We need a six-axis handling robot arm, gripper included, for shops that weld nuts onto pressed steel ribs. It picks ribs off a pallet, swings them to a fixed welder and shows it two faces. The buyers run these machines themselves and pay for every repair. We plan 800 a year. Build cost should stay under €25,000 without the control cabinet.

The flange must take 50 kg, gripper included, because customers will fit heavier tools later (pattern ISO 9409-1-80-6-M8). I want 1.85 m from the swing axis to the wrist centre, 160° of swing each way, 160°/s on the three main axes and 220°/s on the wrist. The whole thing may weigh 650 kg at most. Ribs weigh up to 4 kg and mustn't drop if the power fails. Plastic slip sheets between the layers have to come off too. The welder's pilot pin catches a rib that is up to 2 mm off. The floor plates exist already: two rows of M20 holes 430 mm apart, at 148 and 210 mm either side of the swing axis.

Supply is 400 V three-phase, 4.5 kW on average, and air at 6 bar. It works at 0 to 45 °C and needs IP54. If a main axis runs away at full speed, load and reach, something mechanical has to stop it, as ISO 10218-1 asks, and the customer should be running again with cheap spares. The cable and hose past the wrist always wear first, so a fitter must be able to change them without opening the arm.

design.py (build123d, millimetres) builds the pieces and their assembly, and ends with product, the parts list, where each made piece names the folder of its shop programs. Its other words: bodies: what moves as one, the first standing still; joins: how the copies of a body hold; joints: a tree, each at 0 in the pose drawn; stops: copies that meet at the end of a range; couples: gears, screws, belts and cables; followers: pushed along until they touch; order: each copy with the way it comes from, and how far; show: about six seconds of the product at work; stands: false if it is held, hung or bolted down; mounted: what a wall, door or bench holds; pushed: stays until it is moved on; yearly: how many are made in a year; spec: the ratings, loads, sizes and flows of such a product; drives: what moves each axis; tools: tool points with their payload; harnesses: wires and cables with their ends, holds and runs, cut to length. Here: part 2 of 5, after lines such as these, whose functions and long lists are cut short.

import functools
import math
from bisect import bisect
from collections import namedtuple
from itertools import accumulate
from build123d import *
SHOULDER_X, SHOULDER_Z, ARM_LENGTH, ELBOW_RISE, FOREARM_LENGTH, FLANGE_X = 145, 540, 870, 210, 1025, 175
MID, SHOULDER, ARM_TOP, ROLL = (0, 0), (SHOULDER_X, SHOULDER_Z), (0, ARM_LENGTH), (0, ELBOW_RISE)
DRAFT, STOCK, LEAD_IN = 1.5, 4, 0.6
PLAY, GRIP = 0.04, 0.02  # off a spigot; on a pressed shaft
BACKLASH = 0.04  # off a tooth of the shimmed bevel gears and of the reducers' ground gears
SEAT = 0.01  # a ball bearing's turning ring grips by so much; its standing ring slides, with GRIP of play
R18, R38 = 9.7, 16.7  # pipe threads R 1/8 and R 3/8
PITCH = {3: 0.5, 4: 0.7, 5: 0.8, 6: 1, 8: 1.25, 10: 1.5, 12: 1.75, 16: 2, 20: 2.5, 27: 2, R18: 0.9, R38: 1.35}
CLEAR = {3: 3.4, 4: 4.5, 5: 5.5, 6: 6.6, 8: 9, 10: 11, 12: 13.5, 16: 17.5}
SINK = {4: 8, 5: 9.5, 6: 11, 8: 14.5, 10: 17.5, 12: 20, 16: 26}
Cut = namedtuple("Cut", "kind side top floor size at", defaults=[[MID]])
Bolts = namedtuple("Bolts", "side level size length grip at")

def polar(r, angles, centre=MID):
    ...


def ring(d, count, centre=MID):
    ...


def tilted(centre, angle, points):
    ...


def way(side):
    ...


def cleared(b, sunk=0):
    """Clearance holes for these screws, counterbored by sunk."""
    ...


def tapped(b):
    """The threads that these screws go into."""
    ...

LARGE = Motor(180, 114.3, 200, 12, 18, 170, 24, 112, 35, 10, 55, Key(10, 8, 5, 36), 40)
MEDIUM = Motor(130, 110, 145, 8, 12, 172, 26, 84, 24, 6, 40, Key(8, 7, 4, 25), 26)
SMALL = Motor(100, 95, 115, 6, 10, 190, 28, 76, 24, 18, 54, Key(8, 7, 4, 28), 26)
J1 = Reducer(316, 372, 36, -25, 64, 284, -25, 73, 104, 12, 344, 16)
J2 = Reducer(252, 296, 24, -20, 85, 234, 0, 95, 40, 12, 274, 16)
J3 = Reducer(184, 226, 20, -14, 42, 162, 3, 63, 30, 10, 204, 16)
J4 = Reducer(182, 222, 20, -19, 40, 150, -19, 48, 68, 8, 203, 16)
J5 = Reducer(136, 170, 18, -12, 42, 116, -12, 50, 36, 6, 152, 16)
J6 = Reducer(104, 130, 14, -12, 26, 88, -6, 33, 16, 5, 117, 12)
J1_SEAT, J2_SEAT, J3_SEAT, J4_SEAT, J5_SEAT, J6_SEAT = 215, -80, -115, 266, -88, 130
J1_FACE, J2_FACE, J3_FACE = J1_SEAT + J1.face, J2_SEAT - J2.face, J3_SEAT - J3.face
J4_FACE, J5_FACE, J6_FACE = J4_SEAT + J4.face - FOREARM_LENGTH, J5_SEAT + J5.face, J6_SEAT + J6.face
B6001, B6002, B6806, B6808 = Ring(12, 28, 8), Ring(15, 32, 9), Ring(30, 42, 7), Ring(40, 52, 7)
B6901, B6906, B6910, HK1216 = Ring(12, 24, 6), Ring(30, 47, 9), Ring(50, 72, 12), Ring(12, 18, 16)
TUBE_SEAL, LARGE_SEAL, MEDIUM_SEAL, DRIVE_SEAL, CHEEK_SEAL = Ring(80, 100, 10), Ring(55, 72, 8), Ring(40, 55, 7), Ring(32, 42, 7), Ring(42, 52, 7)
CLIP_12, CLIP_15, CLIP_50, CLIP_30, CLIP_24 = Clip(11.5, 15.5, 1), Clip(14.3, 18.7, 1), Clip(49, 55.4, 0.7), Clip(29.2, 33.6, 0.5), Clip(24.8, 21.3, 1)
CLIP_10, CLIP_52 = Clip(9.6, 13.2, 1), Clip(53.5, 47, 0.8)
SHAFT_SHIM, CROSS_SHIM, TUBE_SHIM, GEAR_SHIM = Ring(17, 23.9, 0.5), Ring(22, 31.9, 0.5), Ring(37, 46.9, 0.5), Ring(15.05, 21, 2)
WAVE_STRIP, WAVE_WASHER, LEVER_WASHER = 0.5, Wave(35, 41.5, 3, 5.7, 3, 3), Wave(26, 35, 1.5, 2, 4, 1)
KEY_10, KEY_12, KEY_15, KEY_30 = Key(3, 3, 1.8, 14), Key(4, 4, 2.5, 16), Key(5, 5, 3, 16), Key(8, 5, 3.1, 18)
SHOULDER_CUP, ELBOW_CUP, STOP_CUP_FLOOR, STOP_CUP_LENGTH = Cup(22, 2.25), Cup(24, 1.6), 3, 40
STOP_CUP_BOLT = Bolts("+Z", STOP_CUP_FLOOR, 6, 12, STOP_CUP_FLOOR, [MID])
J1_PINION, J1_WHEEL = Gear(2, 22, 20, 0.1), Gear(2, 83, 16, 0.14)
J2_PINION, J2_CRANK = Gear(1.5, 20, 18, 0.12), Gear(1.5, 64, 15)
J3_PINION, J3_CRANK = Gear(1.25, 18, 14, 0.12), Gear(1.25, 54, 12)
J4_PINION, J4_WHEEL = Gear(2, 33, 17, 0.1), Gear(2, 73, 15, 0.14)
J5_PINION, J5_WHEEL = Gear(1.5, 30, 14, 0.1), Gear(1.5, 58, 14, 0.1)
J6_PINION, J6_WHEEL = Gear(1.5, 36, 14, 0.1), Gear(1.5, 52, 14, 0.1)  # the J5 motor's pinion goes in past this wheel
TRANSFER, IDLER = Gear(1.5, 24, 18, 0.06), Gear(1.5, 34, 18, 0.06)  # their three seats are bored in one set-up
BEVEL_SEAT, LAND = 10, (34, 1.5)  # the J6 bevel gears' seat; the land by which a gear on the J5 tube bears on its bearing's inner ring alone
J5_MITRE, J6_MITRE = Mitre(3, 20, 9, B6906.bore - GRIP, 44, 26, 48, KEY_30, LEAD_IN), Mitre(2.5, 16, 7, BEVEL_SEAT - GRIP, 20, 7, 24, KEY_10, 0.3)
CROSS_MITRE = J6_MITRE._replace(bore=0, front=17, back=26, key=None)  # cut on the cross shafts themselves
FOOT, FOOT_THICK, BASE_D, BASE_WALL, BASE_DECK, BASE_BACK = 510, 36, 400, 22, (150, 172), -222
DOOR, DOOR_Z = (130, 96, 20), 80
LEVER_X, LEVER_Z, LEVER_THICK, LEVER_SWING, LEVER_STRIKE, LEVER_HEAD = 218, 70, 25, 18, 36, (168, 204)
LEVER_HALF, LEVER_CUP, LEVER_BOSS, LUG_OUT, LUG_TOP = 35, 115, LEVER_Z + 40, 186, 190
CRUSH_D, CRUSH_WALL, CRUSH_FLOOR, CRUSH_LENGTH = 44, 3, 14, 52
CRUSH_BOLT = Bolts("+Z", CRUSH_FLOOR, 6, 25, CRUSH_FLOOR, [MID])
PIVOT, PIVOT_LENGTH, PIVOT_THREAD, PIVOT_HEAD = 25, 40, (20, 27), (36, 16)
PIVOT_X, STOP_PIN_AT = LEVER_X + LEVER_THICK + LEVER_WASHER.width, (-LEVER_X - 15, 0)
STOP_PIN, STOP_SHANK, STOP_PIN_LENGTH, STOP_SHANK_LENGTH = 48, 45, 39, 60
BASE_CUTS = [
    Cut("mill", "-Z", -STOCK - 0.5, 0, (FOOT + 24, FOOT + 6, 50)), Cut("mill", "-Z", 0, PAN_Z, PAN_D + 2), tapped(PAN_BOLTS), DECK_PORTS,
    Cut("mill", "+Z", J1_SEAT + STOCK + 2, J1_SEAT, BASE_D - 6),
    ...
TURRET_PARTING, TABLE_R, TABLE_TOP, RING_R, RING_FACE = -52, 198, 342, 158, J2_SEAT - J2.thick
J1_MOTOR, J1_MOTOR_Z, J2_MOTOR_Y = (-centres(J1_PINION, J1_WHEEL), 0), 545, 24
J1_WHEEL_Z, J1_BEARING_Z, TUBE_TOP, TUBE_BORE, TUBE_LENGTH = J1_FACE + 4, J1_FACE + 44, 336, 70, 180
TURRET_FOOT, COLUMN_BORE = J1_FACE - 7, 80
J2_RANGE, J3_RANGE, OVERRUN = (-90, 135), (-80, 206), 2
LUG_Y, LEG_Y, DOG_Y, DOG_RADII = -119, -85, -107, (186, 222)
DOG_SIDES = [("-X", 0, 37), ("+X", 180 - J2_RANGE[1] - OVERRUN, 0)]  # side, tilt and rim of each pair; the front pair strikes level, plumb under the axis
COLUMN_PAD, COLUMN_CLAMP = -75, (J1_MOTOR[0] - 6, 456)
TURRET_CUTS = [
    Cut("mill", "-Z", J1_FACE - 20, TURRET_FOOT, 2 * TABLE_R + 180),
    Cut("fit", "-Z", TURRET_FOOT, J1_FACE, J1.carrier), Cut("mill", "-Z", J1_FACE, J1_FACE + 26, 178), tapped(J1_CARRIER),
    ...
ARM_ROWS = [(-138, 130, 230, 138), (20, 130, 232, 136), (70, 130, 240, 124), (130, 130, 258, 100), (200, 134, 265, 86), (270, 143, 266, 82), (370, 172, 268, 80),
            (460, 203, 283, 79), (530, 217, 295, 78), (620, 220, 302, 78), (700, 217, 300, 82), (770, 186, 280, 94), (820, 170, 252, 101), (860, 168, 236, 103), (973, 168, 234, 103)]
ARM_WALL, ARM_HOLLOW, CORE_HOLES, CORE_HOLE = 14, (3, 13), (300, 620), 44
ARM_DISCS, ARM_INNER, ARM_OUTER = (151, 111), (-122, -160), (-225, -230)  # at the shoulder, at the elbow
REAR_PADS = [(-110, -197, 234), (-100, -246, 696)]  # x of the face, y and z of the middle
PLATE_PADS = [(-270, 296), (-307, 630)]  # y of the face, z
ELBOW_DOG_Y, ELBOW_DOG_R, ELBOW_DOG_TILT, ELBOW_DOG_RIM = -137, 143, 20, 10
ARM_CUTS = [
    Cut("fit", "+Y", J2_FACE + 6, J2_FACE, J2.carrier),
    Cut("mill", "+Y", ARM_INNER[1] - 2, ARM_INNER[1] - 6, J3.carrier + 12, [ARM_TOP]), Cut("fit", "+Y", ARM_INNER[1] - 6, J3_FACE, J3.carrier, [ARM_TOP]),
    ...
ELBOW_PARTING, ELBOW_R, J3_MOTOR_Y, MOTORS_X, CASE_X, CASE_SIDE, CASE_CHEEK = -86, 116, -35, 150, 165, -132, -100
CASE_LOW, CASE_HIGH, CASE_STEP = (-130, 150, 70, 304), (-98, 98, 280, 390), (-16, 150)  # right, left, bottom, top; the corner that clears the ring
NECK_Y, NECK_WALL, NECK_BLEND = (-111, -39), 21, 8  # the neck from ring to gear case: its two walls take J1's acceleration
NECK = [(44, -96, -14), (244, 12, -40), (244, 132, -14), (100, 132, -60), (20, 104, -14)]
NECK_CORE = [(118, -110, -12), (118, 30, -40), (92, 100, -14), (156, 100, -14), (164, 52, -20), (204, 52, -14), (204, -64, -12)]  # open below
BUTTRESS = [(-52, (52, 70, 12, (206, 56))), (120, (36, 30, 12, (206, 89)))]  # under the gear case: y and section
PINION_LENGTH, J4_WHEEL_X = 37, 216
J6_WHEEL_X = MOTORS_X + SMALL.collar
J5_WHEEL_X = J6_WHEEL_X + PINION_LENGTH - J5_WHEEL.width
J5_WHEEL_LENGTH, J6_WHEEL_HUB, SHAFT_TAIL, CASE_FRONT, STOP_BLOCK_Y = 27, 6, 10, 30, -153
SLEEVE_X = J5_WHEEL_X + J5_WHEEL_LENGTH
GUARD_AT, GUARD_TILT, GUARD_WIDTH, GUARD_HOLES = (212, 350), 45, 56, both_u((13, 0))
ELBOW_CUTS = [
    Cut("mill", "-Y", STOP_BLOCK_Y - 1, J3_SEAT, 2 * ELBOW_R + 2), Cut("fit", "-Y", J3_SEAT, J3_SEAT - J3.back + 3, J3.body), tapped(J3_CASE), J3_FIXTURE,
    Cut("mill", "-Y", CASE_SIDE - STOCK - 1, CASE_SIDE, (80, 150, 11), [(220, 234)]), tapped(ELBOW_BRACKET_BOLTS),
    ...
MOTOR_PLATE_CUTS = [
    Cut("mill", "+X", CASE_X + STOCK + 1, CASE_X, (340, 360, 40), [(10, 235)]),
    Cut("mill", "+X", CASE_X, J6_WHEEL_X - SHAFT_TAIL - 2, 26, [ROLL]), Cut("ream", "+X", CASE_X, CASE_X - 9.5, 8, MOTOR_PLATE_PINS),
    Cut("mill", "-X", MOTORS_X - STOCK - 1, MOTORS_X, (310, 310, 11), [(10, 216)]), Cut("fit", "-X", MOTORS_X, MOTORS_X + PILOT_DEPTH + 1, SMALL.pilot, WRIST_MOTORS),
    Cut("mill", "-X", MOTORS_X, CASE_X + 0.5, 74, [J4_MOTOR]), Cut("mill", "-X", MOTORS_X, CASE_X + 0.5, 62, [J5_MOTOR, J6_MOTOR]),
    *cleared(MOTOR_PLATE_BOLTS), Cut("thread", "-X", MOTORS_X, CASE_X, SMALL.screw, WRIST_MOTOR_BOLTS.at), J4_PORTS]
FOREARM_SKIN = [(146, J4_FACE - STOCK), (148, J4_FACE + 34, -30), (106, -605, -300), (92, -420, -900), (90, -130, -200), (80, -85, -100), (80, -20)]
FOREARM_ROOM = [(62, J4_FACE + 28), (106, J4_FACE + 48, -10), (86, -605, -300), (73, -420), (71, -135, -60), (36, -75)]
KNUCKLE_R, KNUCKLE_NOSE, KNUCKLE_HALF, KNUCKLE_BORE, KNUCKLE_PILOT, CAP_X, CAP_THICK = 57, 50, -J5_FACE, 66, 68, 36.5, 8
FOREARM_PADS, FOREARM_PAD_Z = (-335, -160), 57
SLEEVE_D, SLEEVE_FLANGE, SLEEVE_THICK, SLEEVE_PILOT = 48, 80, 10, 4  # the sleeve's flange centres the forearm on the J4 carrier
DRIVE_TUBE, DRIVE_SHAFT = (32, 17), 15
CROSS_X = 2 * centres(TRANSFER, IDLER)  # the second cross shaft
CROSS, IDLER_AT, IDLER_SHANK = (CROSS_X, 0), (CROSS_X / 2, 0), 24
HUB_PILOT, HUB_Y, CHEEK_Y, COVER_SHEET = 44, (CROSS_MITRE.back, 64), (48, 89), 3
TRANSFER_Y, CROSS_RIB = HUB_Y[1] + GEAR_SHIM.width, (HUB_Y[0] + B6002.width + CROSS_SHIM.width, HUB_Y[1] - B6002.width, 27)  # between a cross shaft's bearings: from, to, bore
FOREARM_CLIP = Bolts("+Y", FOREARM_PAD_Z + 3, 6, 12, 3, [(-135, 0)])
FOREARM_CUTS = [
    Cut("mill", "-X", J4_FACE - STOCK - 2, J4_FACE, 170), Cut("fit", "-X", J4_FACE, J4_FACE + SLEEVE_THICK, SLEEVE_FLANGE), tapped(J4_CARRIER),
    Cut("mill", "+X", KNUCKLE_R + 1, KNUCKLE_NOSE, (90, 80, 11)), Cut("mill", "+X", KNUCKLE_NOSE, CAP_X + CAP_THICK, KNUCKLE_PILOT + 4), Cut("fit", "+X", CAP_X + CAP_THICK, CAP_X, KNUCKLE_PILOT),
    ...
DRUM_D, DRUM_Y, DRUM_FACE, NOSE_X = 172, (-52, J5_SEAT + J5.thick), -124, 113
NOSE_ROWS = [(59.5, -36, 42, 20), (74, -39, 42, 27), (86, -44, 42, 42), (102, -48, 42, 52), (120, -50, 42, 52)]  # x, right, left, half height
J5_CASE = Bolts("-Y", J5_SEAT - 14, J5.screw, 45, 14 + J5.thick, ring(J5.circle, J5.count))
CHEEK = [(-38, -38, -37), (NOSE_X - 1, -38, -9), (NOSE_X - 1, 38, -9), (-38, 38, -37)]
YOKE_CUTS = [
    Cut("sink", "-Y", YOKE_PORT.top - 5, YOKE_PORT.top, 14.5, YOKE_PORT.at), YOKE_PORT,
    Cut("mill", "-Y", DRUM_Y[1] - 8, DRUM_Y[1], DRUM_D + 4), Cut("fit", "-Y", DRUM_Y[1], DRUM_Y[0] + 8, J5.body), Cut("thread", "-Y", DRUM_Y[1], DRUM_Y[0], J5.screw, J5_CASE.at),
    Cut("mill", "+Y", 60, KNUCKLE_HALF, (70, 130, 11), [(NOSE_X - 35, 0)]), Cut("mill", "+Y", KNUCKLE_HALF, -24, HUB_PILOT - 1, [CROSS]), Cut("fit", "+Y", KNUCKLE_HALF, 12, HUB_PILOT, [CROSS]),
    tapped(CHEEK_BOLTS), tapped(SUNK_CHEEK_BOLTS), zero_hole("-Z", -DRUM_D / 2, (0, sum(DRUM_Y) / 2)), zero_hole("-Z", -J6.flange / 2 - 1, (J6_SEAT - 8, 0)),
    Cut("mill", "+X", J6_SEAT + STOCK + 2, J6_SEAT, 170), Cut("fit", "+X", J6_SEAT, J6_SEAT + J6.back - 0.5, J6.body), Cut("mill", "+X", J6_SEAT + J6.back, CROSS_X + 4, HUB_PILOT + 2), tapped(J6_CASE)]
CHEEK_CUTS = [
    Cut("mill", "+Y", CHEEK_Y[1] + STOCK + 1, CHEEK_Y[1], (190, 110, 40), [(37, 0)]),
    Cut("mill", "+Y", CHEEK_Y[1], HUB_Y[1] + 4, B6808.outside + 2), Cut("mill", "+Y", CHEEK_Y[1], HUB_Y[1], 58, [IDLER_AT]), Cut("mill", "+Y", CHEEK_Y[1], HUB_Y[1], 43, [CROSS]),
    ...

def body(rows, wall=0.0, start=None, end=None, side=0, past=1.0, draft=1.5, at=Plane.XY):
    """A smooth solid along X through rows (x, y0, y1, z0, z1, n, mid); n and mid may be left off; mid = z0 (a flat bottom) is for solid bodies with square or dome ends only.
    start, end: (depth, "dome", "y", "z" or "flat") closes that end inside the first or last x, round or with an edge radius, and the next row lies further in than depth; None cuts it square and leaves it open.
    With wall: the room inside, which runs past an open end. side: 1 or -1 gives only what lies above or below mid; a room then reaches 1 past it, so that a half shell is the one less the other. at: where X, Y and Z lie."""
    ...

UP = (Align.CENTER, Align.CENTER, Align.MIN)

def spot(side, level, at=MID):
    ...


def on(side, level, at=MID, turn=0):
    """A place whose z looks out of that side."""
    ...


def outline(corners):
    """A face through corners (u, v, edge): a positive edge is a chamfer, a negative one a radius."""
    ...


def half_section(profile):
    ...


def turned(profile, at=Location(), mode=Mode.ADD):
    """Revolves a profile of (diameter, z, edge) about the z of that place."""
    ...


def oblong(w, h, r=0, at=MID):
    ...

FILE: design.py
def slab(axis, start, end, corners, draft=0, edge=0, mode=Mode.ADD):
    """Extrudes an outline along an axis from start to end, with draft, and rounds its far edge."""
    face = on({"X": "+X", "Y": "-Y", "Z": "+Z"}[axis], start) * outline(corners)
    along = Vector(spot("+" + axis, end - start))
    face = face if face.normal_at().dot(along) > 0 else -face
    solid = Solid.extrude(face, along)
    if draft:
        walls = [f for f in solid.faces() if abs(f.normal_at().dot(along)) < 1e-4]
        solid = solid.draft(walls, Plane(face.center(), z_dir=along), draft)
    if edge:
        solid = solid.fillet(edge, solid.faces().sort_by(Axis((0, 0, 0), along))[-1].edges())
    add(solid, mode=mode)


def cutter(c):
    """The room that a machined feature takes, below z = 0."""
    deep = abs(c.top - c.floor)
    if c.kind == "spigot":
        profile = [(c.size[0] - 2 * LEAD_IN, 0), (c.size[1], 0), (c.size[1], -deep), (c.size[0], -deep), (c.size[0], -LEAD_IN)]
    elif isinstance(c.size, tuple):
        return Solid.extrude(outline(oblong(*c.size)), (0, 0, -deep))
    elif c.kind == "fit":
        profile = [(0, 0), (c.size + 2 * LEAD_IN, 0), (c.size, -LEAD_IN), (c.size, -deep), (0, -deep)]
    elif c.kind in ("tap", "port"):
        core = c.size - PITCH[c.size]
        thread, drilled = (deep, deep + 2 * PITCH[c.size]) if c.kind == "tap" else (port_depth(c.size), deep)
        profile = [(0, 0), (c.size, 0), (c.size, -thread), (core, -thread), (core, -drilled), (0, -drilled)]
    else:
        profile = [(0, 0), (c.size, 0), (c.size, -deep), (0, -deep)]
    return Solid.revolve(Plane.XZ * half_section(profile), 360, Axis.Z)


def plug_length(d):
    return 7 if d == R18 else 10


def port_depth(d):
    return plug_length(d) + math.ceil(1.6 * PITCH[d])


def machined(cuts):
    add([on(c.side, c.top, at) * cutter(c) for c in cuts for at in c.at], mode=Mode.SUBTRACT, clean=False)


def flank(module, teeth, thin=BACKLASH):
    """(radius, half the tooth's angle) at root, start of the involute, its middle and tip; 20 degrees."""
    pitch, angle = module * teeth / 2, math.radians(20)
    base, root, tip = pitch * math.cos(angle), pitch - 1.25 * module, pitch + module
    start = max(base, root)

    def half(r):
        roll = math.acos(min(base / r, 1))
        return (math.pi * module / 2 - thin) / (2 * pitch) + math.tan(angle) - angle - math.tan(roll) + roll
    return [(r, half(r)) for r in (root, start, 0.55 * start + 0.45 * tip, tip)]


def toothed(gear, z):
    """Cuts the gaps of a spur gear from z upward; a tooth lies on +x."""
    step, points = math.pi / gear.teeth, flank(gear.module, gear.teeth, gear.thin)
    low, high = ([Vector(r * math.cos(step + s * (step - a)), r * math.sin(step + s * (step - a)), z) for r, a in points] for s in (-1, 1))
    over = [p + (p - Vector(0, 0, z)).normalized() for p in (low[3], high[3])]
    edges = [Edge.make_three_point_arc(*side[1:]) for side in (low, high)]
    lines = [(low[0], high[0]), (low[0], low[1]), (high[0], high[1]), (low[3], over[0]), (high[3], over[1]), over]
    edges += [Edge.make_line(a, b) for a, b in lines if (a - b).length > 1e-6]
    with PolarLocations(0, gear.teeth):
        add(Solid.extrude(Face(Wire(edges)), (0, 0, gear.width)), mode=Mode.SUBTRACT, clean=False)


def tip_d(gear):
    return gear.module * (gear.teeth + 2)


def root_d(gear):
    return gear.module * (gear.teeth - 2.5)


def keyway_top(bore, key):
    return bore / 2 + key.height - key.seat + 0.2


def keyway(bore, key, z0, z1):
    with Locations((0, 0, z0)):
        Box(keyway_top(bore, key), key.width, z1 - z0, align=(Align.MIN, Align.CENTER, Align.MIN), mode=Mode.SUBTRACT)


def key_seat(d, key, z):
    return Cut("key", "+X", d / 2 + 0.5, d / 2 - key.seat, (key.width, key.length, key.width / 2), [(0, z)])


def key_place(seat):
    return on("+X", seat.floor, seat.at[0])


def bend_radius(thick):
    return thick * (1 if thick < 6 else 1.25)


def bent(axis, start, end, path, thick):
    """A strip of sheet along a path, which is its right face."""
    points, r = [Vector(p) for p in path], bend_radius(thick)
    runs = [(b - a).normalized() for a, b in zip(points, points[1:])]
    right, left = [], []
    for p, a, b in zip(points, runs[:1] + runs, runs + runs[-1:]):
        q, turn = p + Vector(-a.Y - b.Y, a.X + b.X) * (thick / (1 + a.dot(b))), a.cross(b).Z
        right.append((p.X, p.Y, -(r + thick * (turn > 0)) * (abs(turn) > 1e-6)))
        left.append((q.X, q.Y, -(r + thick * (turn < 0)) * (abs(turn) > 1e-6)))
    slab(axis, start, end, right + left[::-1])


# ---------------------------------------------------------------- castings: the skin with its stock, the cored rooms, the machined piece
def finished(skin, rooms, cuts):
    with BuildPart() as casting:
        add(skin)
        for room in rooms:
            add(room, mode=Mode.SUBTRACT, clean=False)
        machined(cuts)
    return casting.part


def dish(r, back, floor, front, seal, at=MID):
    """The core that leaves a reducer's room and the way through from its motor."""
    with BuildPart() as room:
        turned([(0, -back - 24), (seal.bore - 6, -back - 24), (seal.bore - 2, -floor), (0.6 * r.body, -floor, -8), (r.body - 10, 0.06 * r.body - floor, -6), (r.body - 6, -front),
                (r.body - 9, 30 - front), (0, 30 - front)], on("-Y", 0, at))
    return room.part


def roofed(boss, axis, pull):
    """Adds a boss that lies in the parting, with draft on its two faces across that axis."""
    along, box, reach = axis.direction, boss.bounding_box(), 160
    near, far, lean = box.min.dot(along), box.max.dot(along), reach * math.tan(math.radians(1.1))
    plane = Plane((0, 0, 0), along, along.cross(pull.direction)).offset(-1200)
    roofs = plane * outline([(near, 0), (near + lean, -reach), (far - lean, -reach), (far, 0), (far - lean, reach), (near + lean, reach)])
    add(boss & Solid.extrude(roofs, 2400 * plane.z_dir))


@functools.cache
def base_skin():
    edge, waist, back = FOOT / 2, FOOT / 2 - 28, BASE_BACK + 1
    side = [(edge, 120, -20), (edge, edge, -70), (120, edge, -20), (90, waist, -20), (-90, waist, -20), (-120, edge, -20), (-edge, edge, -70), (-edge, 134, -10), (back, 124, -6)]
    strike = tilted((0, LEVER_Z), -LEVER_SWING, [(LEVER_HALF + CRUSH_LENGTH, v) for v in (-80, 200)])
    with BuildPart() as lug:
        slab("Z", -STOCK, LUG_TOP, [(edge + 7, 50, -8), (edge + 7, LUG_OUT, -12), (170, LUG_OUT, -40), (84, 160, -8), (150, 50, -8)], DRAFT)
        slab("X", 60, edge + 10, [*strike, (0, strike[1][1]), (0, strike[0][1])], mode=Mode.SUBTRACT)
        slab("Z", -STOCK, LUG_TOP, [(170, 40, -8), (203, 76, -12), (203, 150, -8), (100, 150, -8)], DRAFT)
    with BuildPart() as skin:
        slab("Z", -STOCK, FOOT_THICK, [(waist, 90, -20), *side, *[(x, -y, r) for x, y, r in side[::-1]], (waist, -90, -20)], DRAFT, 4)
        deck, top = BASE_DECK[1], J1_SEAT + STOCK
        turned([(0, 10), (BASE_D + 36, 10), (BASE_D + 34, FOOT_THICK - 1), (BASE_D, FOOT_THICK + 3, -14), (BASE_D - 14, top, -6), (J1.body - 8, top), (J1.body - 12, deck, -6),
                (134, deck, -4), (130, deck + 10), (0, deck + 10)])
        slab("Z", -STOCK + 1, 172, oblong(110, 212, 6, (back + 48, 0)), DRAFT, 1)  # seat of the connector box
        add([lug.part, lug.part.mirror(Plane.XZ)])  # the stop lever's lugs and its boss
        slab("Z", -STOCK + 1, LEVER_BOSS, oblong(56, 66, 6, (LEVER_X - 22, 0)), DRAFT, 2)
    return skin.part


@functools.cache
def base_rooms():
    with BuildPart() as room:
        inside = BASE_D - 2 * BASE_WALL
        turned([(0, -50), (inside - 4, -50), (inside, -STOCK), (inside - 10, BASE_DECK[0], -16), (78, BASE_DECK[0]), (74, J1_SEAT), (0, J1_SEAT)])
        slab("X", -150, BASE_BACK - 40, oblong(*DOOR, (0, DOOR_Z)))
        slab("X", BASE_BACK, BASE_BACK - 20, oblong(216, 178, 0, (0, 89 - STOCK)))
    with BuildPart() as lug:  # each lug is cored out from below
        for end in (-40, 112):
            slab("Z", -STOCK, end, [(178, 110, -12), (230, 120, -12), (230, 160, -12), (136, 156, -12)], 3, 5)
    return [room.part, lug.part, lug.part.mirror(Plane.XZ)]


def make_base():
    seat = on("+X", PIVOT_X - PIVOT_LENGTH, (0, LEVER_Z)) * lathe_piece([(0, 1), (PIVOT - 0.2, 1), (PIVOT - 0.2, 0), (0, -0.3 * (PIVOT - 0.2))])  # the pivot's shoulder seats in the drill's point
    return finished(base_skin(), [*base_rooms(), seat], BASE_CUTS)


def draft_to_rim(cup, parting, y):
    """How far draft takes a lug's face back between the parting and the near edge of the cup's rim."""
    return (parting - y - (cup.d - cup.wall) / 2) * math.tan(math.radians(DRAFT))


def lug_face(k, *reaches):
    """The two ends of the face that the dog's pair of cups k meets, in the parting."""
    side, tilt, rim = DOG_SIDES[k]
    x = rim - way(side) * draft_to_rim(SHOULDER_CUP, TURRET_PARTING, DOG_Y)
    return [(*p, -5) for p in tilted(SHOULDER, -J2_RANGE[k] - way(side) * OVERRUN - tilt, [(x, z) for z in reaches])]


@functools.cache
def turret_skin():
    part, low, (mx, _) = TURRET_PARTING, TURRET_FOOT - STOCK - 6, J1_MOTOR
    upright, side = Plane((0, 0, 0), (0, 0, 1), (0, 1, 0)), [(TABLE_R - 9, low, -8), (TABLE_R - 9, TABLE_TOP - 16, -14), (150, TABLE_TOP + 3, -30)]
    with BuildPart() as skin:
        for end in (TABLE_R + 1, -TABLE_R - 1):  # the table, with draft from the parting
            slab("Y", part, end, side + [(-x, z, r) for x, z, r in side[::-1]], DRAFT)
        turned([(0, low - 1), (2 * TABLE_R, low - 1), (2 * TABLE_R, TABLE_TOP - 12, -12), (2 * TABLE_R - 70, TABLE_TOP + 6), (0, TABLE_TOP + 6)], mode=Mode.INTERSECT)
        slab("Y", -TABLE_R, LEG_Y, oblong(80, 120, 0, (SHOULDER_X + 32, J1_FACE + 20)), DRAFT, mode=Mode.SUBTRACT)  # the front cups' way to their stop
        back = -J2_MOTOR_Y - STOCK  # the shoulder ring, on its leg
        turned([(0, back), (232, back, -5), (2 * RING_R - 22, back + 44, -20), (2 * RING_R, -part), (2 * RING_R - 3, -RING_FACE, -3), (0, -RING_FACE)], on("-Y", 0, SHOULDER))
        leg = [(52, 300, -8), (184, 300, -8), (226, 380, -90), (282, 480, -8), (30, 480, -8), (58, 400, -80)]
        slab("Y", part, LEG_Y, leg, DRAFT, 6)
        slab("Y", part, -8, leg, DRAFT, 6)
        slab("Y", -7, -38, [(84, 354, -12), (180, 354, -12), (198, 392, -12), (84, 392, -12)], 5, 8, Mode.SUBTRACT)  # an open pocket, which the pattern draws
        column = [(320, 58, 70, 60), (370, 54, 66, 56), (440, 54, 66, 56), (490, 66, 72, 66), (530, 80, 82, 80)]  # z, half length, right, left
        add(body([(z, mx - half, mx + half, -right, left, (5, 4), part) for z, half, right, left in column], at=upright))
        for end in (-LARGE.frame / 2, LARGE.frame / 2):  # the J1 motor's flange
            slab("Y", part, end, oblong(LARGE.frame + 8, 36, 6, (mx + 3, J1_MOTOR_Z - 11)), DRAFT, 2)
        slab("Y", part, COLUMN_PAD - STOCK, oblong(30, 72, 8, COLUMN_CLAMP), DRAFT)
        slab("Y", part, LUG_Y, [*lug_face(0, 135, 244), (-100, 544, -8), (4, 470, -5)], DRAFT, 2)  # the shoulder's rear stop, on its gusset
        slab("Y", part, LUG_Y, [*lug_face(1, 152, SHOULDER_Z - low - 1), (112, low + 1, -5), (76, 330, -5), (116, 388, -5)], DRAFT, 2)  # and its front stop
        for end in (part - 8, 60):  # the ear of J1's stop pin
            slab("Y", part, end, oblong(124, STOP_SHANK_LENGTH + 9, 6, (STOP_PIN_AT[0] + 20, TURRET_FOOT + STOP_SHANK_LENGTH / 2 - 1.5)), DRAFT, 2)
    return skin.part


@functools.cache
def turret_rooms():
    with BuildPart() as room:
        low, high, seat = J1_FACE - 50, J1_FACE + 22, J1_FACE - 3
        neck, foot = B6910.outside - 2 * STOCK, TURRET_FOOT - STOCK  # the cone above the neck leads the pinion's bearing in
        turned([(0, low), (neck, low), (neck, J1_BEARING_Z + 8), (COLUMN_BORE, J1_BEARING_Z + 38), (COLUMN_BORE, J1_MOTOR_Z + 40), (0, J1_MOTOR_Z + 40)], Pos(*J1_MOTOR))
        turned([(0, low), (380, low), (380, foot - 12), (2 * TABLE_R + 4, foot - 12), (2 * TABLE_R + 4, foot), (356, foot), (352, high, -6), (308, high, -6), (304, foot), (J1.carrier - 8, foot), (J1.carrier - 8, seat), (172, seat), (170, high, -4),
                (TUBE_BORE - 4, high), (TUBE_BORE - 6, TABLE_TOP - 10), (0, TABLE_TOP - 10)])
        slab("Z", foot, high + 2, tilted(MID, -35, [p[:2] for p in oblong(40, 80, 0, (162, 0))]), DRAFT, mode=Mode.SUBTRACT)  # the table is solid behind the front stop
    return [room.part, dish(J2, J2_MOTOR_Y + STOCK, J2_MOTOR_Y - 38, RING_FACE, LARGE_SEAL, SHOULDER)]


def make_turret():
    return finished(turret_skin(), turret_rooms(), TURRET_CUTS)


ALONG_ARM = Plane((0, 0, 0), (0, 0, 1), (1, 0, 0))


def arm_rows(rows):
    return [(z, inner, outer, -half, half, 6, 0) for z, inner, outer, half in rows]


def teardrop(r, centre, tip, half):
    """A disc that runs out along its tangents to a width of twice half at tip."""
    reach, s = abs(tip - centre), math.copysign(1, tip - centre)
    a = math.atan2(reach, half) - math.acos(r / math.hypot(reach, half))
    wide = r * (1 + math.sin(a)) / math.cos(a)
    return [(half, tip), (0, tip + 4 * s), (-half, tip), (-wide, centre - s * r, -r), (wide, centre - s * r, -r)]


def cup_seat(side, tilt, rim, at):
    """Where a cup stands that looks out of that side with its rim at that level, turned by tilt about the joint's axis."""
    return Rot(0, tilt, 0) * on(side, rim - way(side) * STOP_CUP_LENGTH, at)


def dog_face(side, tilt, rim, *reaches, centre=MID):
    """The two ends of the face that these cups stand on."""
    return [(*p, -2) for p in tilted(centre, -tilt, [(rim - way(side) * STOP_CUP_LENGTH, z) for z in reaches])]


SHOULDER_SEATS = [cup_seat(*pair, (DOG_Y, r)) for pair in DOG_SIDES for r in DOG_RADII]
ELBOW_SEATS = [Pos(0, 0, ARM_LENGTH) * cup_seat(side, -way(side) * ELBOW_DOG_TILT, way(side) * ELBOW_DOG_RIM, (ELBOW_DOG_Y, -ELBOW_DOG_R)) for side in ("-X", "+X")]
SHOULDER_DOG = [*dog_face(*DOG_SIDES[0], 152, 238), (104, 238, -10), *dog_face(*DOG_SIDES[1], 238, 170)]
DOG_FOOT = [(0, 90, 0), (118, 90, 0), (118, 238, -20), (80, 256, -20), (0, 260, 0)]  # it spreads the dog's blow over the arm's front flank


def elbow_dog():
    y, z, half = ELBOW_DOG_Y, ARM_LENGTH - ELBOW_DOG_R, 26
    wedge = dog_face("+X", -ELBOW_DOG_TILT, ELBOW_DOG_RIM, 18 - ELBOW_DOG_R, -28 - ELBOW_DOG_R, centre=ARM_TOP)
    side = [(wedge[0][0], z + 60, 0), *wedge, (wedge[1][0], z - 100, 0)]
    with BuildPart() as dog:
        for end in (-40, 40):
            slab("X", 0, end, [(y + 15, z - half, -3), (y + 15, z + half, -3), (y - 18, z + half, -3), (y - 36, z + half + 18, -3), (-226, z + half + 18, -3), (-226, z - 80, -3), (y - 15, z - half, -20)], DRAFT)
        slab("Y", y + 20, -230, side + [(-u, v, r) for u, v, r in side[::-1]], mode=Mode.INTERSECT)
    return dog.part


@functools.cache
def lower_arm_skin():
    with BuildPart() as shoulder:
        for corners in (teardrop(ARM_DISCS[0], 0, 230, 72), DOG_FOOT):
            slab("Y", ARM_INNER[0], -194, corners, edge=9)
    with BuildPart() as skin:
        add(body(arm_rows(ARM_ROWS), start=(ARM_ROWS[0][3], "y"), end=(ARM_ROWS[-1][3], "y"), at=ALONG_ARM))
        roofed(shoulder.part, Axis.Y, Axis.X)
        roofed(on("-Y", 0, ARM_TOP) * lathe_piece([(0, -ARM_INNER[1] - 3), (2 * ARM_DISCS[1], -ARM_INNER[1] - 3, -5), (2 * ARM_DISCS[1], 207, -7), (0, 218)]), Axis.Y, Axis.X)
        for x, y, z in REAR_PADS:
            slab("X", 0, x, oblong(104, 40, 9, (y, z)), DRAFT, 3)
        for y, z in PLATE_PADS:
            for end in (-58, 58):
                slab("X", 0, end, oblong(30, 34, 6, (y + 15 - STOCK, z)), DRAFT, 3)
        slab("Y", DOG_Y + SHOULDER_CUP.d / 2 + 3, -175, SHOULDER_DOG)
        add(elbow_dog())
    return skin.part


@functools.cache
def lower_arm_rooms():
    with BuildPart() as hollow:
        add(body(arm_rows(ARM_ROWS[slice(*ARM_HOLLOW)]), ARM_WALL, start=(30, "flat"), end=(30, "flat"), at=ALONG_ARM))
        for d, at in ((J2.body + 8, MID), (190, ARM_TOP)):
            turned([(0, 100), (d + 2 * ARM_WALL, 100), (d + 2 * ARM_WALL, 176), (d - 10, 202), (d + 2 * ARM_WALL, 238), (d + 2 * ARM_WALL, 310), (0, 310)], on("-Y", 0, at), Mode.SUBTRACT)
        with Locations(*[on("+Y", y, (0, z)) for y, z in zip((-200, -262), CORE_HOLES)]):
            Cylinder(CORE_HOLE / 2, 110, align=UP)
    shoulder, elbow = -J2_FACE - 3, -J3_FACE - 3
    pockets = [(MID, [(0, 80), (J2.body + 8, 84), (J2.body + 8, shoulder - 3, -3), (J2.carrier - 8, shoulder - 3), (J2.carrier - 8, shoulder), (124, shoulder), (120, shoulder + 26, -10), (0, shoulder + 26)]),
               (ARM_TOP, [(0, 120), (J3.body + 12, 124), (J3.body + 12, 3 - ARM_INNER[1], -3), (J3.carrier - 8, 3 - ARM_INNER[1]), (J3.carrier - 8, elbow, -2), (72, elbow), (68, elbow + 30, -10), (0, elbow + 30)]),
               *[(at, [(0, 2.5 - y), (d, 2.5 - y, -3), (d, end), (0, end + 4)]) for at, y, d, end in zip((MID, ARM_TOP), ARM_OUTER, (245, 191), (290, 310))]]
    return [hollow.part, *[on("-Y", 0, at) * lathe_piece(profile) for at, profile in pockets]]


def make_lower_arm():
    taps = [seat * cutter(tapped(STOP_CUP_BOLT)) for seat in SHOULDER_SEATS + ELBOW_SEATS]
    return finished(lower_arm_skin(), [*lower_arm_rooms(), taps], ARM_CUTS)


def elbow_neck(k, front):
    """The neck on one side of the parting, blended into the foot of the gear case."""
    wall, foot, top = CASE_X + 4, CASE_LOW[2], CASE_STEP[1] + 30
    with BuildPart() as half:
        slab("Y", ELBOW_PARTING, CASE_LOW[k], [(wall, foot, -14), (front, foot, -16), (front, top, -14), (wall, top, -14)], 1, 7)
        slab("Y", ELBOW_PARTING, NECK_Y[k], NECK, DRAFT, 9)
        fillet(half.edges(Select.NEW).filter_by(lambda edge: abs(edge.center().Y - ELBOW_PARTING) > 0.1), NECK_BLEND)
    return half.part

@functools.cache
def elbow_housing_skin():
    part, rear, front = ELBOW_PARTING, CASE_X - 7, J4_SEAT + 5.8
    low = [(rear, CASE_LOW[2], -14), (front, CASE_LOW[2], -16), (front, CASE_LOW[3] + 8, -16), (rear, CASE_LOW[3], -14)]
    high = [(rear + 1, CASE_HIGH[2], -14), (front - 1, CASE_HIGH[2], -14), (front - 1, 326, -30), (246, CASE_HIGH[3], -24), (rear + 1, CASE_HIGH[3], -14)]
    with BuildPart() as skin:
        for end in CASE_LOW[:2]:  # the gear case, less the corner where the neck runs in
            slab("Y", part, end, low, 1, 7)
        slab("X", rear - 1, CASE_X + 24, [(-150, 60), (CASE_STEP[0], 60), (*CASE_STEP, -8), (-150, CASE_STEP[1])], mode=Mode.SUBTRACT)
        for k in (0, 1):
            add(elbow_neck(k, front))
        back, face = -J3_MOTOR_Y - STOCK, -J3_SEAT + STOCK
        turned([(0, back), (184, back, -4), (2 * ELBOW_R - 3, back + 33, -10), (2 * ELBOW_R, -part), (2 * ELBOW_R - 1.5, face), (0, face)], on("-Y", 0))
        for end in CASE_HIGH[:2]:
            slab("Y", part, end, high, 1, 7)
        add(Solid.make_loft([on("-Y", y) * outline(oblong(*size)).outer_wire() for y, size in BUTTRESS], ruled=True))
        block = []  # the elbow's stop, between the two places where the dog's cups stand
        for side, limit in zip((1, -1), J3_RANGE):
            off = side * (ELBOW_DOG_RIM - draft_to_rim(ELBOW_CUP, part, ELBOW_DOG_Y))
            block += tilted(MID, side * (OVERRUN + ELBOW_DOG_TILT) - limit - 90, [(ELBOW_DOG_R - 50, off), (ELBOW_DOG_R + 31, off)])[::side]
        for end in (STOP_BLOCK_Y, -76):
            slab("Y", part, end, [(*p, -5) for p in block], DRAFT, 2)
        for angle, wide, high in ((123, 30, 142), (-109, 17, 166), (-83, 15, 156)):  # the ring's cast lugs
            root = polar(104, (angle - wide * 0.7, angle + wide * 0.7))
            tip = polar(high, (angle + 7, angle - 7))
            for end in (-113, -76):
                slab("Y", part, end, [(*p, -6) for p in root + tip], DRAFT, 3)
        turned([(0, 120), (34, 120), (31, 153, -3), (0, 153)], on("-Y", 0, (186, 140)))
        slab("Y", part, CASE_SIDE - STOCK, oblong(44, 134, 8, (222, 230)), DRAFT)
        turned([(0, 90), (60, 90), (58, STOCK - CASE_CHEEK), (0, STOCK - CASE_CHEEK)], on("-Y", 0, GUARD_AT))
    return skin.part


@functools.cache
def elbow_housing_rooms():
    gears = [(-100, 162, -24), (12, 162, -10), (12, 98, -20), (122, 98, -30), (122, 258, -30), (56, 334, -30), (-50, 338, -30), (-100, 280, -30)]
    with BuildPart() as room:
        slab("X", CASE_X - 40, J4_SEAT - CASE_FRONT, gears, edge=4)
        with Locations(on("+X", J4_WHEEL_X - 2, ROLL)):
            Cylinder(J4.body / 2 - STOCK, 92, align=UP)
        corners = [(-108, 90, -14), (128, 90, -14), (128, 286, -14), (76, 296, -10), (76, 366, -14), (-76, 366, -14), (-76, 296, -10), (-108, 286, -14)]
        slab("X", CASE_X + 25, J4_SEAT - CASE_FRONT - 2, corners, edge=6)
    with BuildPart() as neck:
        for end, edge in ((NECK_Y[0] + NECK_WALL, 3), (NECK_Y[1] - NECK_WALL, NECK_BLEND)):
            slab("Y", ELBOW_PARTING, end, NECK_CORE, DRAFT, edge)
    return [room.part, neck.part, dish(J3, J3_MOTOR_Y + STOCK, J3_MOTOR_Y - 35, J3_SEAT - STOCK, MEDIUM_SEAL)]


def make_elbow_housing():
    return finished(elbow_housing_skin(), elbow_housing_rooms(), ELBOW_CUTS)


@functools.cache
def motor_plate_skin():
    right, left, bottom, top = CASE_LOW
    rim = [(right, CASE_STEP[1], -12), (*CASE_STEP, -8), (CASE_STEP[0], bottom + 5, -12), (left, bottom + 5, -10), (left, top - 4, -14), (CASE_HIGH[1], top + 16, -14),
           (CASE_HIGH[1], CASE_HIGH[3], -12), (CASE_HIGH[0], CASE_HIGH[3], -12), (CASE_HIGH[0], top, -8), (right, top, -10)]
    with BuildPart() as skin:
        slab("X", CASE_X + 3, MOTORS_X - 3, rim, DRAFT)
        slab("X", MOTORS_X, MOTORS_X - 14, oblong(2 * CASE_HIGH[1] - 8, 15, 6, (0, CASE_HIGH[3] - 9.5)), 3, 3)
    return skin.part


def make_motor_plate():
    return finished(motor_plate_skin(), [], MOTOR_PLATE_CUTS)


@functools.cache
def forearm_skin():
    with BuildPart() as skin:
        roofed(on("+X", 0, turn=180) * lathe_piece([(0, FOREARM_SKIN[0][1]), *FOREARM_SKIN, (0, FOREARM_SKIN[-1][1])]), Axis.X, Axis.Z)
        half = KNUCKLE_HALF + 3.5
        roofed(on("+Y", 0, turn=180) * lathe_piece([(0, -half), (2 * KNUCKLE_R, -half, -4), (2 * KNUCKLE_R, half, -12), (0, half)]), Axis.Y, Axis.Z)
        for x in FOREARM_PADS:
            slab("Z", 0, FOREARM_PAD_Z + 3, oblong(36, 62, 10, (x, 0)), 3)
        for end in (-14, 14):
            slab("Z", 0, end, oblong(30, 24, 4, (FOREARM_CLIP.at[0][0], FOREARM_PAD_Z - 9)), DRAFT, 2)
    return skin.part


@functools.cache
def forearm_rooms():
    nose = KNUCKLE_NOSE + 3
    with BuildPart() as room:
        turned([(0, J4_FACE - 72), (62, J4_FACE - 70), *FOREARM_ROOM, (38, -32), (KNUCKLE_BORE - 8, -30), (KNUCKLE_BORE - 8, nose), (96, nose), (96, 110), (0, 112)], on("+X", 0))
        slab("Y", -18, 18, oblong(62, 78, 28, (-2, 0)))
    return [room.part]


def make_forearm():
    return finished(forearm_skin(), forearm_rooms(), FOREARM_CUTS)


@functools.cache
def wrist_yoke_skin():
    with BuildPart() as skin:
        roofed(on("-Y", 0, turn=180) * lathe_piece([(0, -DRUM_Y[0]), (DRUM_D, -DRUM_Y[0], -5), (DRUM_D, STOCK - DRUM_Y[1]), (0, STOCK - DRUM_Y[1])]), Axis.Y, Axis.Z)
        roofed(on("+X", 0, turn=180) * lathe_piece([(0, NOSE_X), (J6.flange + 2, NOSE_X, -3), (J6.flange + 2, J6_SEAT + STOCK), (0, J6_SEAT + STOCK)]), Axis.X, Axis.Z)
        add(body([(x, right, left, -half, half, 8, 0) for x, right, left, half in NOSE_ROWS], start=(9, "y"), draft=2.5))
        for end in (-52, 52):  # the bridge from drum to nose
            slab("Z", 0, end, [(56, -69, -5), (112, -69, -14), (126, -50, -5), (116, -28, -5), (88, -36, -5), (84, -52, -4), (56, -56, -5)], DRAFT, 3)
    return skin.part


@functools.cache
def wrist_yoke_rooms():
    with BuildPart() as room:
        turned([(0, 44), (J5.body - 8, 46), (J5.body - 8, 110), (0, 112)], on("-Y", 0))
    with BuildPart() as nose:
        seat = J6_SEAT + J6.back + 3
        turned([(0, CROSS_X), (HUB_PILOT - 10, CROSS_X), (HUB_PILOT - 10, seat), (J6.body - 6, seat), (J6.body - 6, 160), (0, 162)], on("+X", 0))
        turned([(0, -21), (HUB_PILOT - 6, -21, -3), (HUB_PILOT - 6, 84), (0, 86)], on("+Y", 0, CROSS))
    return [room.part, nose.part]


def make_wrist_yoke():
    return finished(wrist_yoke_skin(), wrist_yoke_rooms(), YOKE_CUTS)


@functools.cache
def gear_cheek_skin():
    with BuildPart() as skin:
        slab("Y", CHEEK_Y[1] + 2, CHEEK_Y[0], CHEEK, DRAFT, 3)
        slab("Y", CHEEK_Y[0] + 4, KNUCKLE_HALF - 2, [(62, -12, -6), (80, -36, -6), (NOSE_X - 3, -36, -7), (NOSE_X - 3, 36, -7), (80, 36, -6), (62, 12, -6)], DRAFT)
        turned([(0, HUB_Y[0] - 2), (HUB_PILOT + 3, HUB_Y[0] - 2), (HUB_PILOT + 4.5, CHEEK_Y[0] + 3), (0, CHEEK_Y[0] + 3)], on("+Y", 0, CROSS))
    return skin.part


def make_gear_cheek():
    return finished(gear_cheek_skin(), [], CHEEK_CUTS)


# ---------------------------------------------------------------- turned pieces: profiles of (diameter, z, edge)
C = LEAD_IN
InputGear = namedtuple("InputGear", "motor gear hub neck length screw grip")  # z = 0 on the motor shaft's collar; the waist is as long as the hob runs out
J1_INPUT = InputGear(LARGE, J1_PINION, LARGE_SEAL.bore, B6910.bore + SEAT, J1_MOTOR_Z - LARGE.collar - J1_WHEEL_Z + 2, 8, 46)
J2_INPUT = InputGear(LARGE, J2_PINION, LARGE_SEAL.bore, 0, 94, 8, 48)
J3_INPUT = InputGear(MEDIUM, J3_PINION, MEDIUM_SEAL.bore, 0, 77, 6, 42)
J4_INPUT = InputGear(SMALL, J4_PINION, 40, 0, J4_WHEEL_X + J4_WHEEL.width + 1 - J6_WHEEL_X, 6, 17)
J1_JOURNAL, RELIEF = J1_MOTOR_Z - LARGE.collar - J1_BEARING_Z - B6910.width, 4


def groove(d, clip, z):
    return [(d, z), (clip.groove, z), (clip.groove, z + clip.width + 0.1), (d, z + clip.width + 0.1)]


def groove_before(d, clip, z):
    return groove(d, clip, z - clip.width - 0.1)


def socket_depth(g):
    return g.motor.reach - g.motor.collar + 1


def input_gear_profile(g):
    deep, teeth, tip, bore, hole = socket_depth(g), g.length - g.gear.width, tip_d(g.gear), g.motor.shaft, CLEAR[g.screw]
    waist, seat = min(root_d(g.gear) - 0.5, g.hub), deep + g.grip
    shank = [(g.hub, deep + 5, 0 if g.neck else 2), (waist, deep + 5)] * (waist < g.hub)
    if g.neck:
        shank += [(waist, J1_JOURNAL - 6), (g.hub, J1_JOURNAL - 6), (g.hub, J1_JOURNAL), (g.neck, J1_JOURNAL), *groove(g.neck, CLIP_50, J1_JOURNAL + B6910.width), (g.neck, teeth - 17, 0.5), (waist, teeth - 17)]
    end = [(SINK[g.screw], g.length), (SINK[g.screw], seat)] * (seat < g.length)
    relief = math.ceil(2 * math.hypot(keyway_top(bore, g.motor.key), g.motor.key.width / 2))
    return [(bore, 0, C), (g.hub, 0, C), *shank, (waist, teeth), (tip, teeth), (tip, g.length, C), *end, (hole, seat), (hole, deep),
            (bore, deep), (relief, deep), (relief, deep - RELIEF), (bore, deep - RELIEF)]


def input_gear(g):
    with BuildPart() as piece:
        turned(input_gear_profile(g))
        toothed(g.gear, g.length - g.gear.width)
        keyway(g.motor.shaft, g.motor.key, 0, socket_depth(g) - RELIEF / 2)  # a single-tooth broach cuts it, and runs out in the relief groove
    return piece.part


def make_j1_input_gear():
    return input_gear(J1_INPUT)


def make_j2_input_gear():
    return input_gear(J2_INPUT)


def make_j3_input_gear():
    return input_gear(J3_INPUT)


def make_j4_input_gear():
    return input_gear(J4_INPUT)


def gear_profile(gear, bore, hub=0, below=0, above=0):
    """A gear blank with its teeth from z = 0, and a hub to either side."""
    tip, top = tip_d(gear), gear.width + above
    return [(bore, -below, C), *[(hub, -below), (hub, 0)] * bool(below), (tip, 0, C), (tip, gear.width, C), *[(hub, gear.width), (hub, top)] * bool(above), (bore, top, C)]


def landed(hub, z):
    """The end of a hub, which stands back from the outer ring of the bearing at z. The keyway cuts right through the land."""
    d, high = LAND
    return [(hub, z - high), (d, z - high), (d, z)]


def spur_gear(gear, profile, key=None, cuts=()):
    with BuildPart() as piece:
        turned(profile)
        toothed(gear, 0)
        if key:
            keyway(profile[0][0], key, profile[0][1], profile[-1][1])
        if cuts:
            machined(cuts)
    return piece.part


J1_WHEEL_BORE, J4_WHEEL_BORE, J4_WHEEL_LEVEL = 92, 58, J4_SEAT - J4_WHEEL_X - J4_WHEEL.width
J1_WHEEL_BOLTS, J4_WHEEL_BOLTS = Bolts("+Z", 9, 6, 16, 9, ring(112, 8)), Bolts("+Z", 9, 5, 16, 9, ring(74, 6))
J1_WHEEL_PROFILE, J4_WHEEL_PROFILE = ([*gear_profile(gear, bore)[:-1], (recess, gear.width, C), (recess, b.grip, -1), (bore, b.grip, C)]
                                      for gear, bore, recess, b in ((J1_WHEEL, J1_WHEEL_BORE, 136, J1_WHEEL_BOLTS), (J4_WHEEL, J4_WHEEL_BORE, 116, J4_WHEEL_BOLTS)))
J5_PINION_PROFILE, J6_PINION_PROFILE = (gear_profile(gear, SMALL.shaft, 38, above=PINION_LENGTH - gear.width) for gear in (J5_PINION, J6_PINION))
J5_WHEEL_PROFILE = [*gear_profile(J5_WHEEL, B6806.bore - SEAT)[:-1], (J5_MITRE.hub, J5_WHEEL.width), *landed(J5_MITRE.hub, J5_WHEEL_LENGTH), (B6806.bore - SEAT, J5_WHEEL_LENGTH, C)]
SHAFT_BEARING_X = J5_WHEEL_X - 4.5
J6_WHEEL_PROFILE = [*gear_profile(J6_WHEEL, B6901.bore - SEAT, 22, below=J6_WHEEL_HUB)[:-1], (15, J6_WHEEL.width), (15, SHAFT_BEARING_X - J6_WHEEL_X), (B6901.bore - SEAT, SHAFT_BEARING_X - J6_WHEEL_X, C)]
TRANSFER_PROFILE = gear_profile(TRANSFER, B6002.bore)
IDLER_BORE = B6001.outside - SEAT
IDLER_PROFILE = [*gear_profile(IDLER, IDLER_BORE), (IDLER_BORE, IDLER.width - B6001.width), (24, IDLER.width - B6001.width), (24, B6001.width), (IDLER_BORE, B6001.width)]


def make_j1_wheel():
    return spur_gear(J1_WHEEL, J1_WHEEL_PROFILE, cuts=cleared(J1_WHEEL_BOLTS))


def make_j4_wheel():
    return spur_gear(J4_WHEEL, J4_WHEEL_PROFILE, cuts=cleared(J4_WHEEL_BOLTS))


def make_j5_pinion():
    return spur_gear(J5_PINION, J5_PINION_PROFILE, SMALL.key)


def make_j6_pinion():
    return spur_gear(J6_PINION, J6_PINION_PROFILE, SMALL.key)


def make_j5_wheel():
    return spur_gear(J5_WHEEL, J5_WHEEL_PROFILE, KEY_30)


def make_j6_wheel():
    return spur_gear(J6_WHEEL, J6_WHEEL_PROFILE, KEY_12)


def make_transfer_gear():
    return spur_gear(TRANSFER, TRANSFER_PROFILE, KEY_15)


def make_idler_gear():
    return spur_gear(IDLER, IDLER_PROFILE)


def on_cone(distance, height):
    """(diameter, z) of a point at a distance from the apex along the 45 degree pitch cone, and a height over it."""
    return math.sqrt(2) * (distance + height), (distance - height) / math.sqrt(2)


def mitre_profile(g):
    cone = g.module * g.teeth / math.sqrt(2)
    toe, heel = on_cone(cone - g.width, -1.25 * g.module), on_cone(cone, -1.7 * g.module)
    front = [(g.bore, g.front, C), (g.hub, g.front), (g.hub, toe[1])] if g.front < toe[1] - 1 else [(g.bore, toe[1], C * bool(g.bore))]
    return [*front, toe, on_cone(cone - g.width, g.module * (1 - g.width / cone)), on_cone(cone, g.module), heel, (g.hub, heel[1]), (g.hub, g.back), (g.bore, g.back, g.edge)]


def mitre_flank(g):
    """One flank of the gap that lies on +x, at the heel: root, start of the curve, its middle, tip."""
    cone, virtual = g.module * g.teeth / math.sqrt(2), g.teeth * math.sqrt(2)
    points = []
    for r, half in flank(g.module, virtual):
        d, z = on_cone(cone, r - cone)
        angle = (math.pi / virtual - half) * math.sqrt(2)
        p = Vector(d / 2 * math.cos(angle), d / 2 * math.sin(angle), z)
        points.append(p * (cone * math.sqrt(2) / (p.X + p.Z)))
    return points


def mitre_gear(g, profile, cuts=()):
    left = mitre_flank(g)
    left.append(left[3] + (left[3] - left[2]) * 0.5)
    right = [Vector(p.X, -p.Y, p.Z) for p in left]
    edges = [Edge.make_line(left[k], right[k]) for k in (0, 4)]
    for side in (left, right):
        edges += [Edge.make_line(*side[:2]), Edge.make_three_point_arc(*side[1:4]), Edge.make_line(*side[3:])]
    section = Face(Wire(edges))
    section = section.fillet_2d(0.65, section.vertices().sort_by(Axis.X)[:2])
    gap = Solid.make_loft([section.outer_wire().scale(f, about=(0, 0, 0)) for f in (0.7, 1.05)], ruled=True)
    with BuildPart() as piece:
        turned(profile)
        with PolarLocations(0, g.teeth, 180 / g.teeth):
            add(gap, mode=Mode.SUBTRACT, clean=False)
        if g.key:
            keyway(g.bore, g.key, g.front - 1, g.back)
        if cuts:
            machined(cuts)
    return piece.part


def make_j5_bevel_gear():
    *front, (hub, back), bore = mitre_profile(J5_MITRE)
    return mitre_gear(J5_MITRE, [*front, *landed(hub, back), bore])


def make_j6_bevel_gear():
    return mitre_gear(J6_MITRE, mitre_profile(J6_MITRE))


def cup_profile(d, wall, length, bolt):
    """A crush cup, screwed down by its floor; the rim's chamfer starts the first fold."""
    return [(CLEAR[bolt.size], 0), (d, 0, C), (d, length, wall / 2), (d - 2 * wall, length), (d - 2 * wall, bolt.grip), (CLEAR[bolt.size], bolt.grip)]


def lathe_piece(profile, cuts=()):
    with BuildPart() as piece:
        turned(profile)
        if cuts:
            machined(cuts)
    return piece.part


# The two long shafts run back from the wrist centre, the cross shafts out from their bevel gears' apex.
# The tube is located at the wrist, and the J6 shaft in the tube: both are steel, so heat doesn't move their bevel gears.
TUBE_WHEEL, SHAFT_WHEEL, TUBE_FRONT = FOREARM_LENGTH - J5_WHEEL_X, FOREARM_LENGTH - J6_WHEEL_X, 26.5
TUBE_SHOULDERS, TUBE_JOURNAL, TUBE_END = (J5_MITRE.back + B6906.width, FOREARM_LENGTH - SLEEVE_X - B6806.width), B6906.bore + SEAT, TUBE_WHEEL + 8
SHAFT_SHOULDER = FOREARM_LENGTH - SHAFT_BEARING_X - B6901.width
SHAFT_SEAT = (SHAFT_SHOULDER - SHAFT_SHIM.width, SHAFT_SHOULDER + B6901.width + SHAFT_SHIM.width)
# The tube is hardened and ground between its journals. The seals' lips clear the rear journal and ride up a cone of 10 degrees, so a circlip is the rear bearing's shoulder.
SEAL_CONE = [(DRIVE_TUBE[0], TUBE_SHOULDERS[1] - 10), (TUBE_JOURNAL, TUBE_SHOULDERS[1] - 4)]
J5_TUBE_PROFILE = [(HK1216.outside - GRIP, TUBE_FRONT, C), (TUBE_JOURNAL, TUBE_FRONT, C), (TUBE_JOURNAL, TUBE_SHOULDERS[0]), (DRIVE_TUBE[0], TUBE_SHOULDERS[0]), *SEAL_CONE,
                   *groove_before(TUBE_JOURNAL, CLIP_30, TUBE_SHOULDERS[1]), *groove(TUBE_JOURNAL, CLIP_30, TUBE_WHEEL), (TUBE_JOURNAL, TUBE_END, C),
                   (B6901.outside + GRIP, TUBE_END, 0.3), *groove(B6901.outside + GRIP, CLIP_24, SHAFT_SEAT[1])[::-1], (B6901.outside + GRIP, SHAFT_SEAT[0]), (DRIVE_TUBE[1], SHAFT_SEAT[0]),
                   (DRIVE_TUBE[1], TUBE_FRONT + HK1216.width), (HK1216.outside - GRIP, TUBE_FRONT + HK1216.width)]
J5_TUBE_KEYS = [key_seat(B6906.bore, KEY_30, J5_MITRE.back - 10), key_seat(B6806.bore, KEY_30, TUBE_WHEEL - 14)]
SHAFT_END, JOURNAL, CROSS_JOURNAL = SHAFT_WHEEL + SHAFT_TAIL, B6901.bore + SEAT, B6002.bore + SEAT
# Each gear of J6 is keyed, pressed up to a shoulder and clipped.
BEVEL_END = [(0, J6_MITRE.front - 3), (BEVEL_SEAT, J6_MITRE.front - 3, C), *groove_before(BEVEL_SEAT, CLIP_10, J6_MITRE.front), (BEVEL_SEAT, J6_MITRE.back)]
J6_SHAFT_PROFILE = [*BEVEL_END, (HK1216.bore, J6_MITRE.back, 0.3), (HK1216.bore, 46), (DRIVE_SHAFT, 46, C), (DRIVE_SHAFT, SHAFT_SHOULDER), (JOURNAL, SHAFT_SHOULDER),
                    *groove(JOURNAL, CLIP_12, SHAFT_WHEEL + J6_WHEEL_HUB), (JOURNAL, SHAFT_END, C), (0, SHAFT_END)]
BEVEL_KEY_Z = (J6_MITRE.front + J6_MITRE.back) / 2
J6_SHAFT_KEYS = [key_seat(BEVEL_SEAT, KEY_10, BEVEL_KEY_Z), key_seat(B6901.bore, KEY_12, SHAFT_WHEEL - 4)]
TRANSFER_END = TRANSFER_Y + TRANSFER.width
CROSS_SHAFT_PROFILE = [*mitre_profile(CROSS_MITRE)[:-1], (CROSS_JOURNAL, HUB_Y[0]), *groove(CROSS_JOURNAL, CLIP_15, TRANSFER_END), (CROSS_JOURNAL, TRANSFER_END + 3.5, C), (0, TRANSFER_END + 3.5)]
CROSS_SHAFT_KEY = key_seat(B6002.bore, KEY_15, TRANSFER_END - TRANSFER.width / 2)
IDLER_JOURNAL = B6001.bore - SEAT
IDLER_PIN_PROFILE = [(0, CHEEK_Y[0] - TRANSFER_Y), (IDLER_SHANK + 2 * GRIP, CHEEK_Y[0] - TRANSFER_Y, C), (IDLER_SHANK + 2 * GRIP, HUB_Y[1] - TRANSFER_Y), (IDLER_SHANK + 4, HUB_Y[1] - TRANSFER_Y),
                     (IDLER_SHANK + 4, -1), (15.5, -1), (15.5, 0), (IDLER_JOURNAL, 0), *groove(IDLER_JOURNAL, CLIP_12, IDLER.width), (IDLER_JOURNAL, IDLER.width + 3.5, C), (0, IDLER.width + 3.5)]
SLEEVE_LENGTH, SLEEVE_SEAT = J4_SEAT + J4.face - SLEEVE_X, B6806.width + WAVE_WASHER.width  # the rear bearing floats: the forearm grows more with heat than the tube
SLEEVE_END = SLEEVE_LENGTH + SLEEVE_THICK
SLEEVE_PROFILE = [(B6806.outside + GRIP, 0, C), (SLEEVE_D, 0, C), (SLEEVE_D, SLEEVE_LENGTH - SLEEVE_PILOT), (SLEEVE_FLANGE - PLAY, SLEEVE_LENGTH - SLEEVE_PILOT, C),
                  (SLEEVE_FLANGE - PLAY, SLEEVE_LENGTH), (SLEEVE_FLANGE + 4 * GRIP, SLEEVE_LENGTH + 1), (SLEEVE_FLANGE + 4 * GRIP, SLEEVE_END, C),
                  (DRIVE_SEAL.outside, SLEEVE_END, C), (DRIVE_SEAL.outside, SLEEVE_END - DRIVE_SEAL.width), (35, SLEEVE_END - DRIVE_SEAL.width), (35, SLEEVE_SEAT), (B6806.outside + GRIP, SLEEVE_SEAT)]
HUB_FLANGE, HUB_JOURNAL, HUB_BORE = CHEEK_Y[0] - 1, HUB_Y[1] - B6808.width, B6002.outside + GRIP
HUB_PROFILE = [(HUB_BORE, HUB_Y[0], C), (HUB_PILOT - PLAY, HUB_Y[0], 1), (HUB_PILOT - PLAY, KNUCKLE_HALF), (74, KNUCKLE_HALF, C), (74, HUB_FLANGE, C), (CHEEK_SEAL.bore, HUB_FLANGE), (CHEEK_SEAL.bore, HUB_JOURNAL - 0.5, C),
               (B6808.bore - SEAT, HUB_JOURNAL - 0.5), (B6808.bore - SEAT, HUB_Y[1], C), (HUB_BORE, HUB_Y[1], C), (HUB_BORE, CROSS_RIB[1]), (CROSS_RIB[2], CROSS_RIB[1]), (CROSS_RIB[2], CROSS_RIB[0]), (HUB_BORE, CROSS_RIB[0])]
STOP_PIN_PROFILE = [(0, -STOP_PIN_LENGTH), (STOP_PIN, -STOP_PIN_LENGTH, 1), (STOP_PIN, 0), (STOP_SHANK + 3 * GRIP, 0), (STOP_SHANK + 3 * GRIP, STOP_SHANK_LENGTH, 1), (0, STOP_SHANK_LENGTH)]
CRUSH_CUP_PROFILE = cup_profile(CRUSH_D, CRUSH_WALL, CRUSH_LENGTH, CRUSH_BOLT)
SHOULDER_CUP_PROFILE, ELBOW_CUP_PROFILE = (cup_profile(*cup, STOP_CUP_LENGTH, STOP_CUP_BOLT) for cup in (SHOULDER_CUP, ELBOW_CUP))
# A mouth snaps into each end of the cable tube: the barb on its thin skirt stands 0.5 into a groove, and 0.43 at 0 C.
MOUTH_BORE, MOUTH_D, MOUTH_HEIGHT, BARB_D, BARB_Z = 56, TUBE_BORE + 3.5, 18, TUBE_BORE + 1, 19
MOUTH_PROFILE = [(TUBE_BORE - 4, -BARB_Z - 5), (TUBE_BORE - 1, -BARB_Z - 5), (BARB_D, -BARB_Z - 1), (BARB_D, -BARB_Z), (TUBE_BORE - 0.1, -BARB_Z), (TUBE_BORE - 0.1, 0), (MOUTH_D, 0),
                 (MOUTH_D, MOUTH_HEIGHT, 0.3), (MOUTH_BORE, MOUTH_HEIGHT, -8), (MOUTH_BORE, 0, -4), (TUBE_BORE - 4, -5)]
BARB_GROOVES = [p for z in (TUBE_LENGTH - BARB_Z + 0.2, BARB_Z - 0.2 + RELIEF) for p in ((TUBE_BORE, z), (BARB_D + 0.4, z), (BARB_D + 0.4, z - RELIEF), (TUBE_BORE, z - RELIEF))]
CABLE_TUBE_PROFILE = [(TUBE_BORE, 0, C), (TUBE_SEAL.bore, 0, 1.5), (TUBE_SEAL.bore, TUBE_LENGTH - 26), (TUBE_SEAL.bore + 4 * GRIP, TUBE_LENGTH - 24),
                      (TUBE_SEAL.bore + 4 * GRIP, TUBE_LENGTH, C), (TUBE_BORE, TUBE_LENGTH, C), *BARB_GROOVES]
DRUM_RIM, DRUM_TOP = J5_SEAT - J5_CASE.level, J5_SEAT - DRUM_FACE
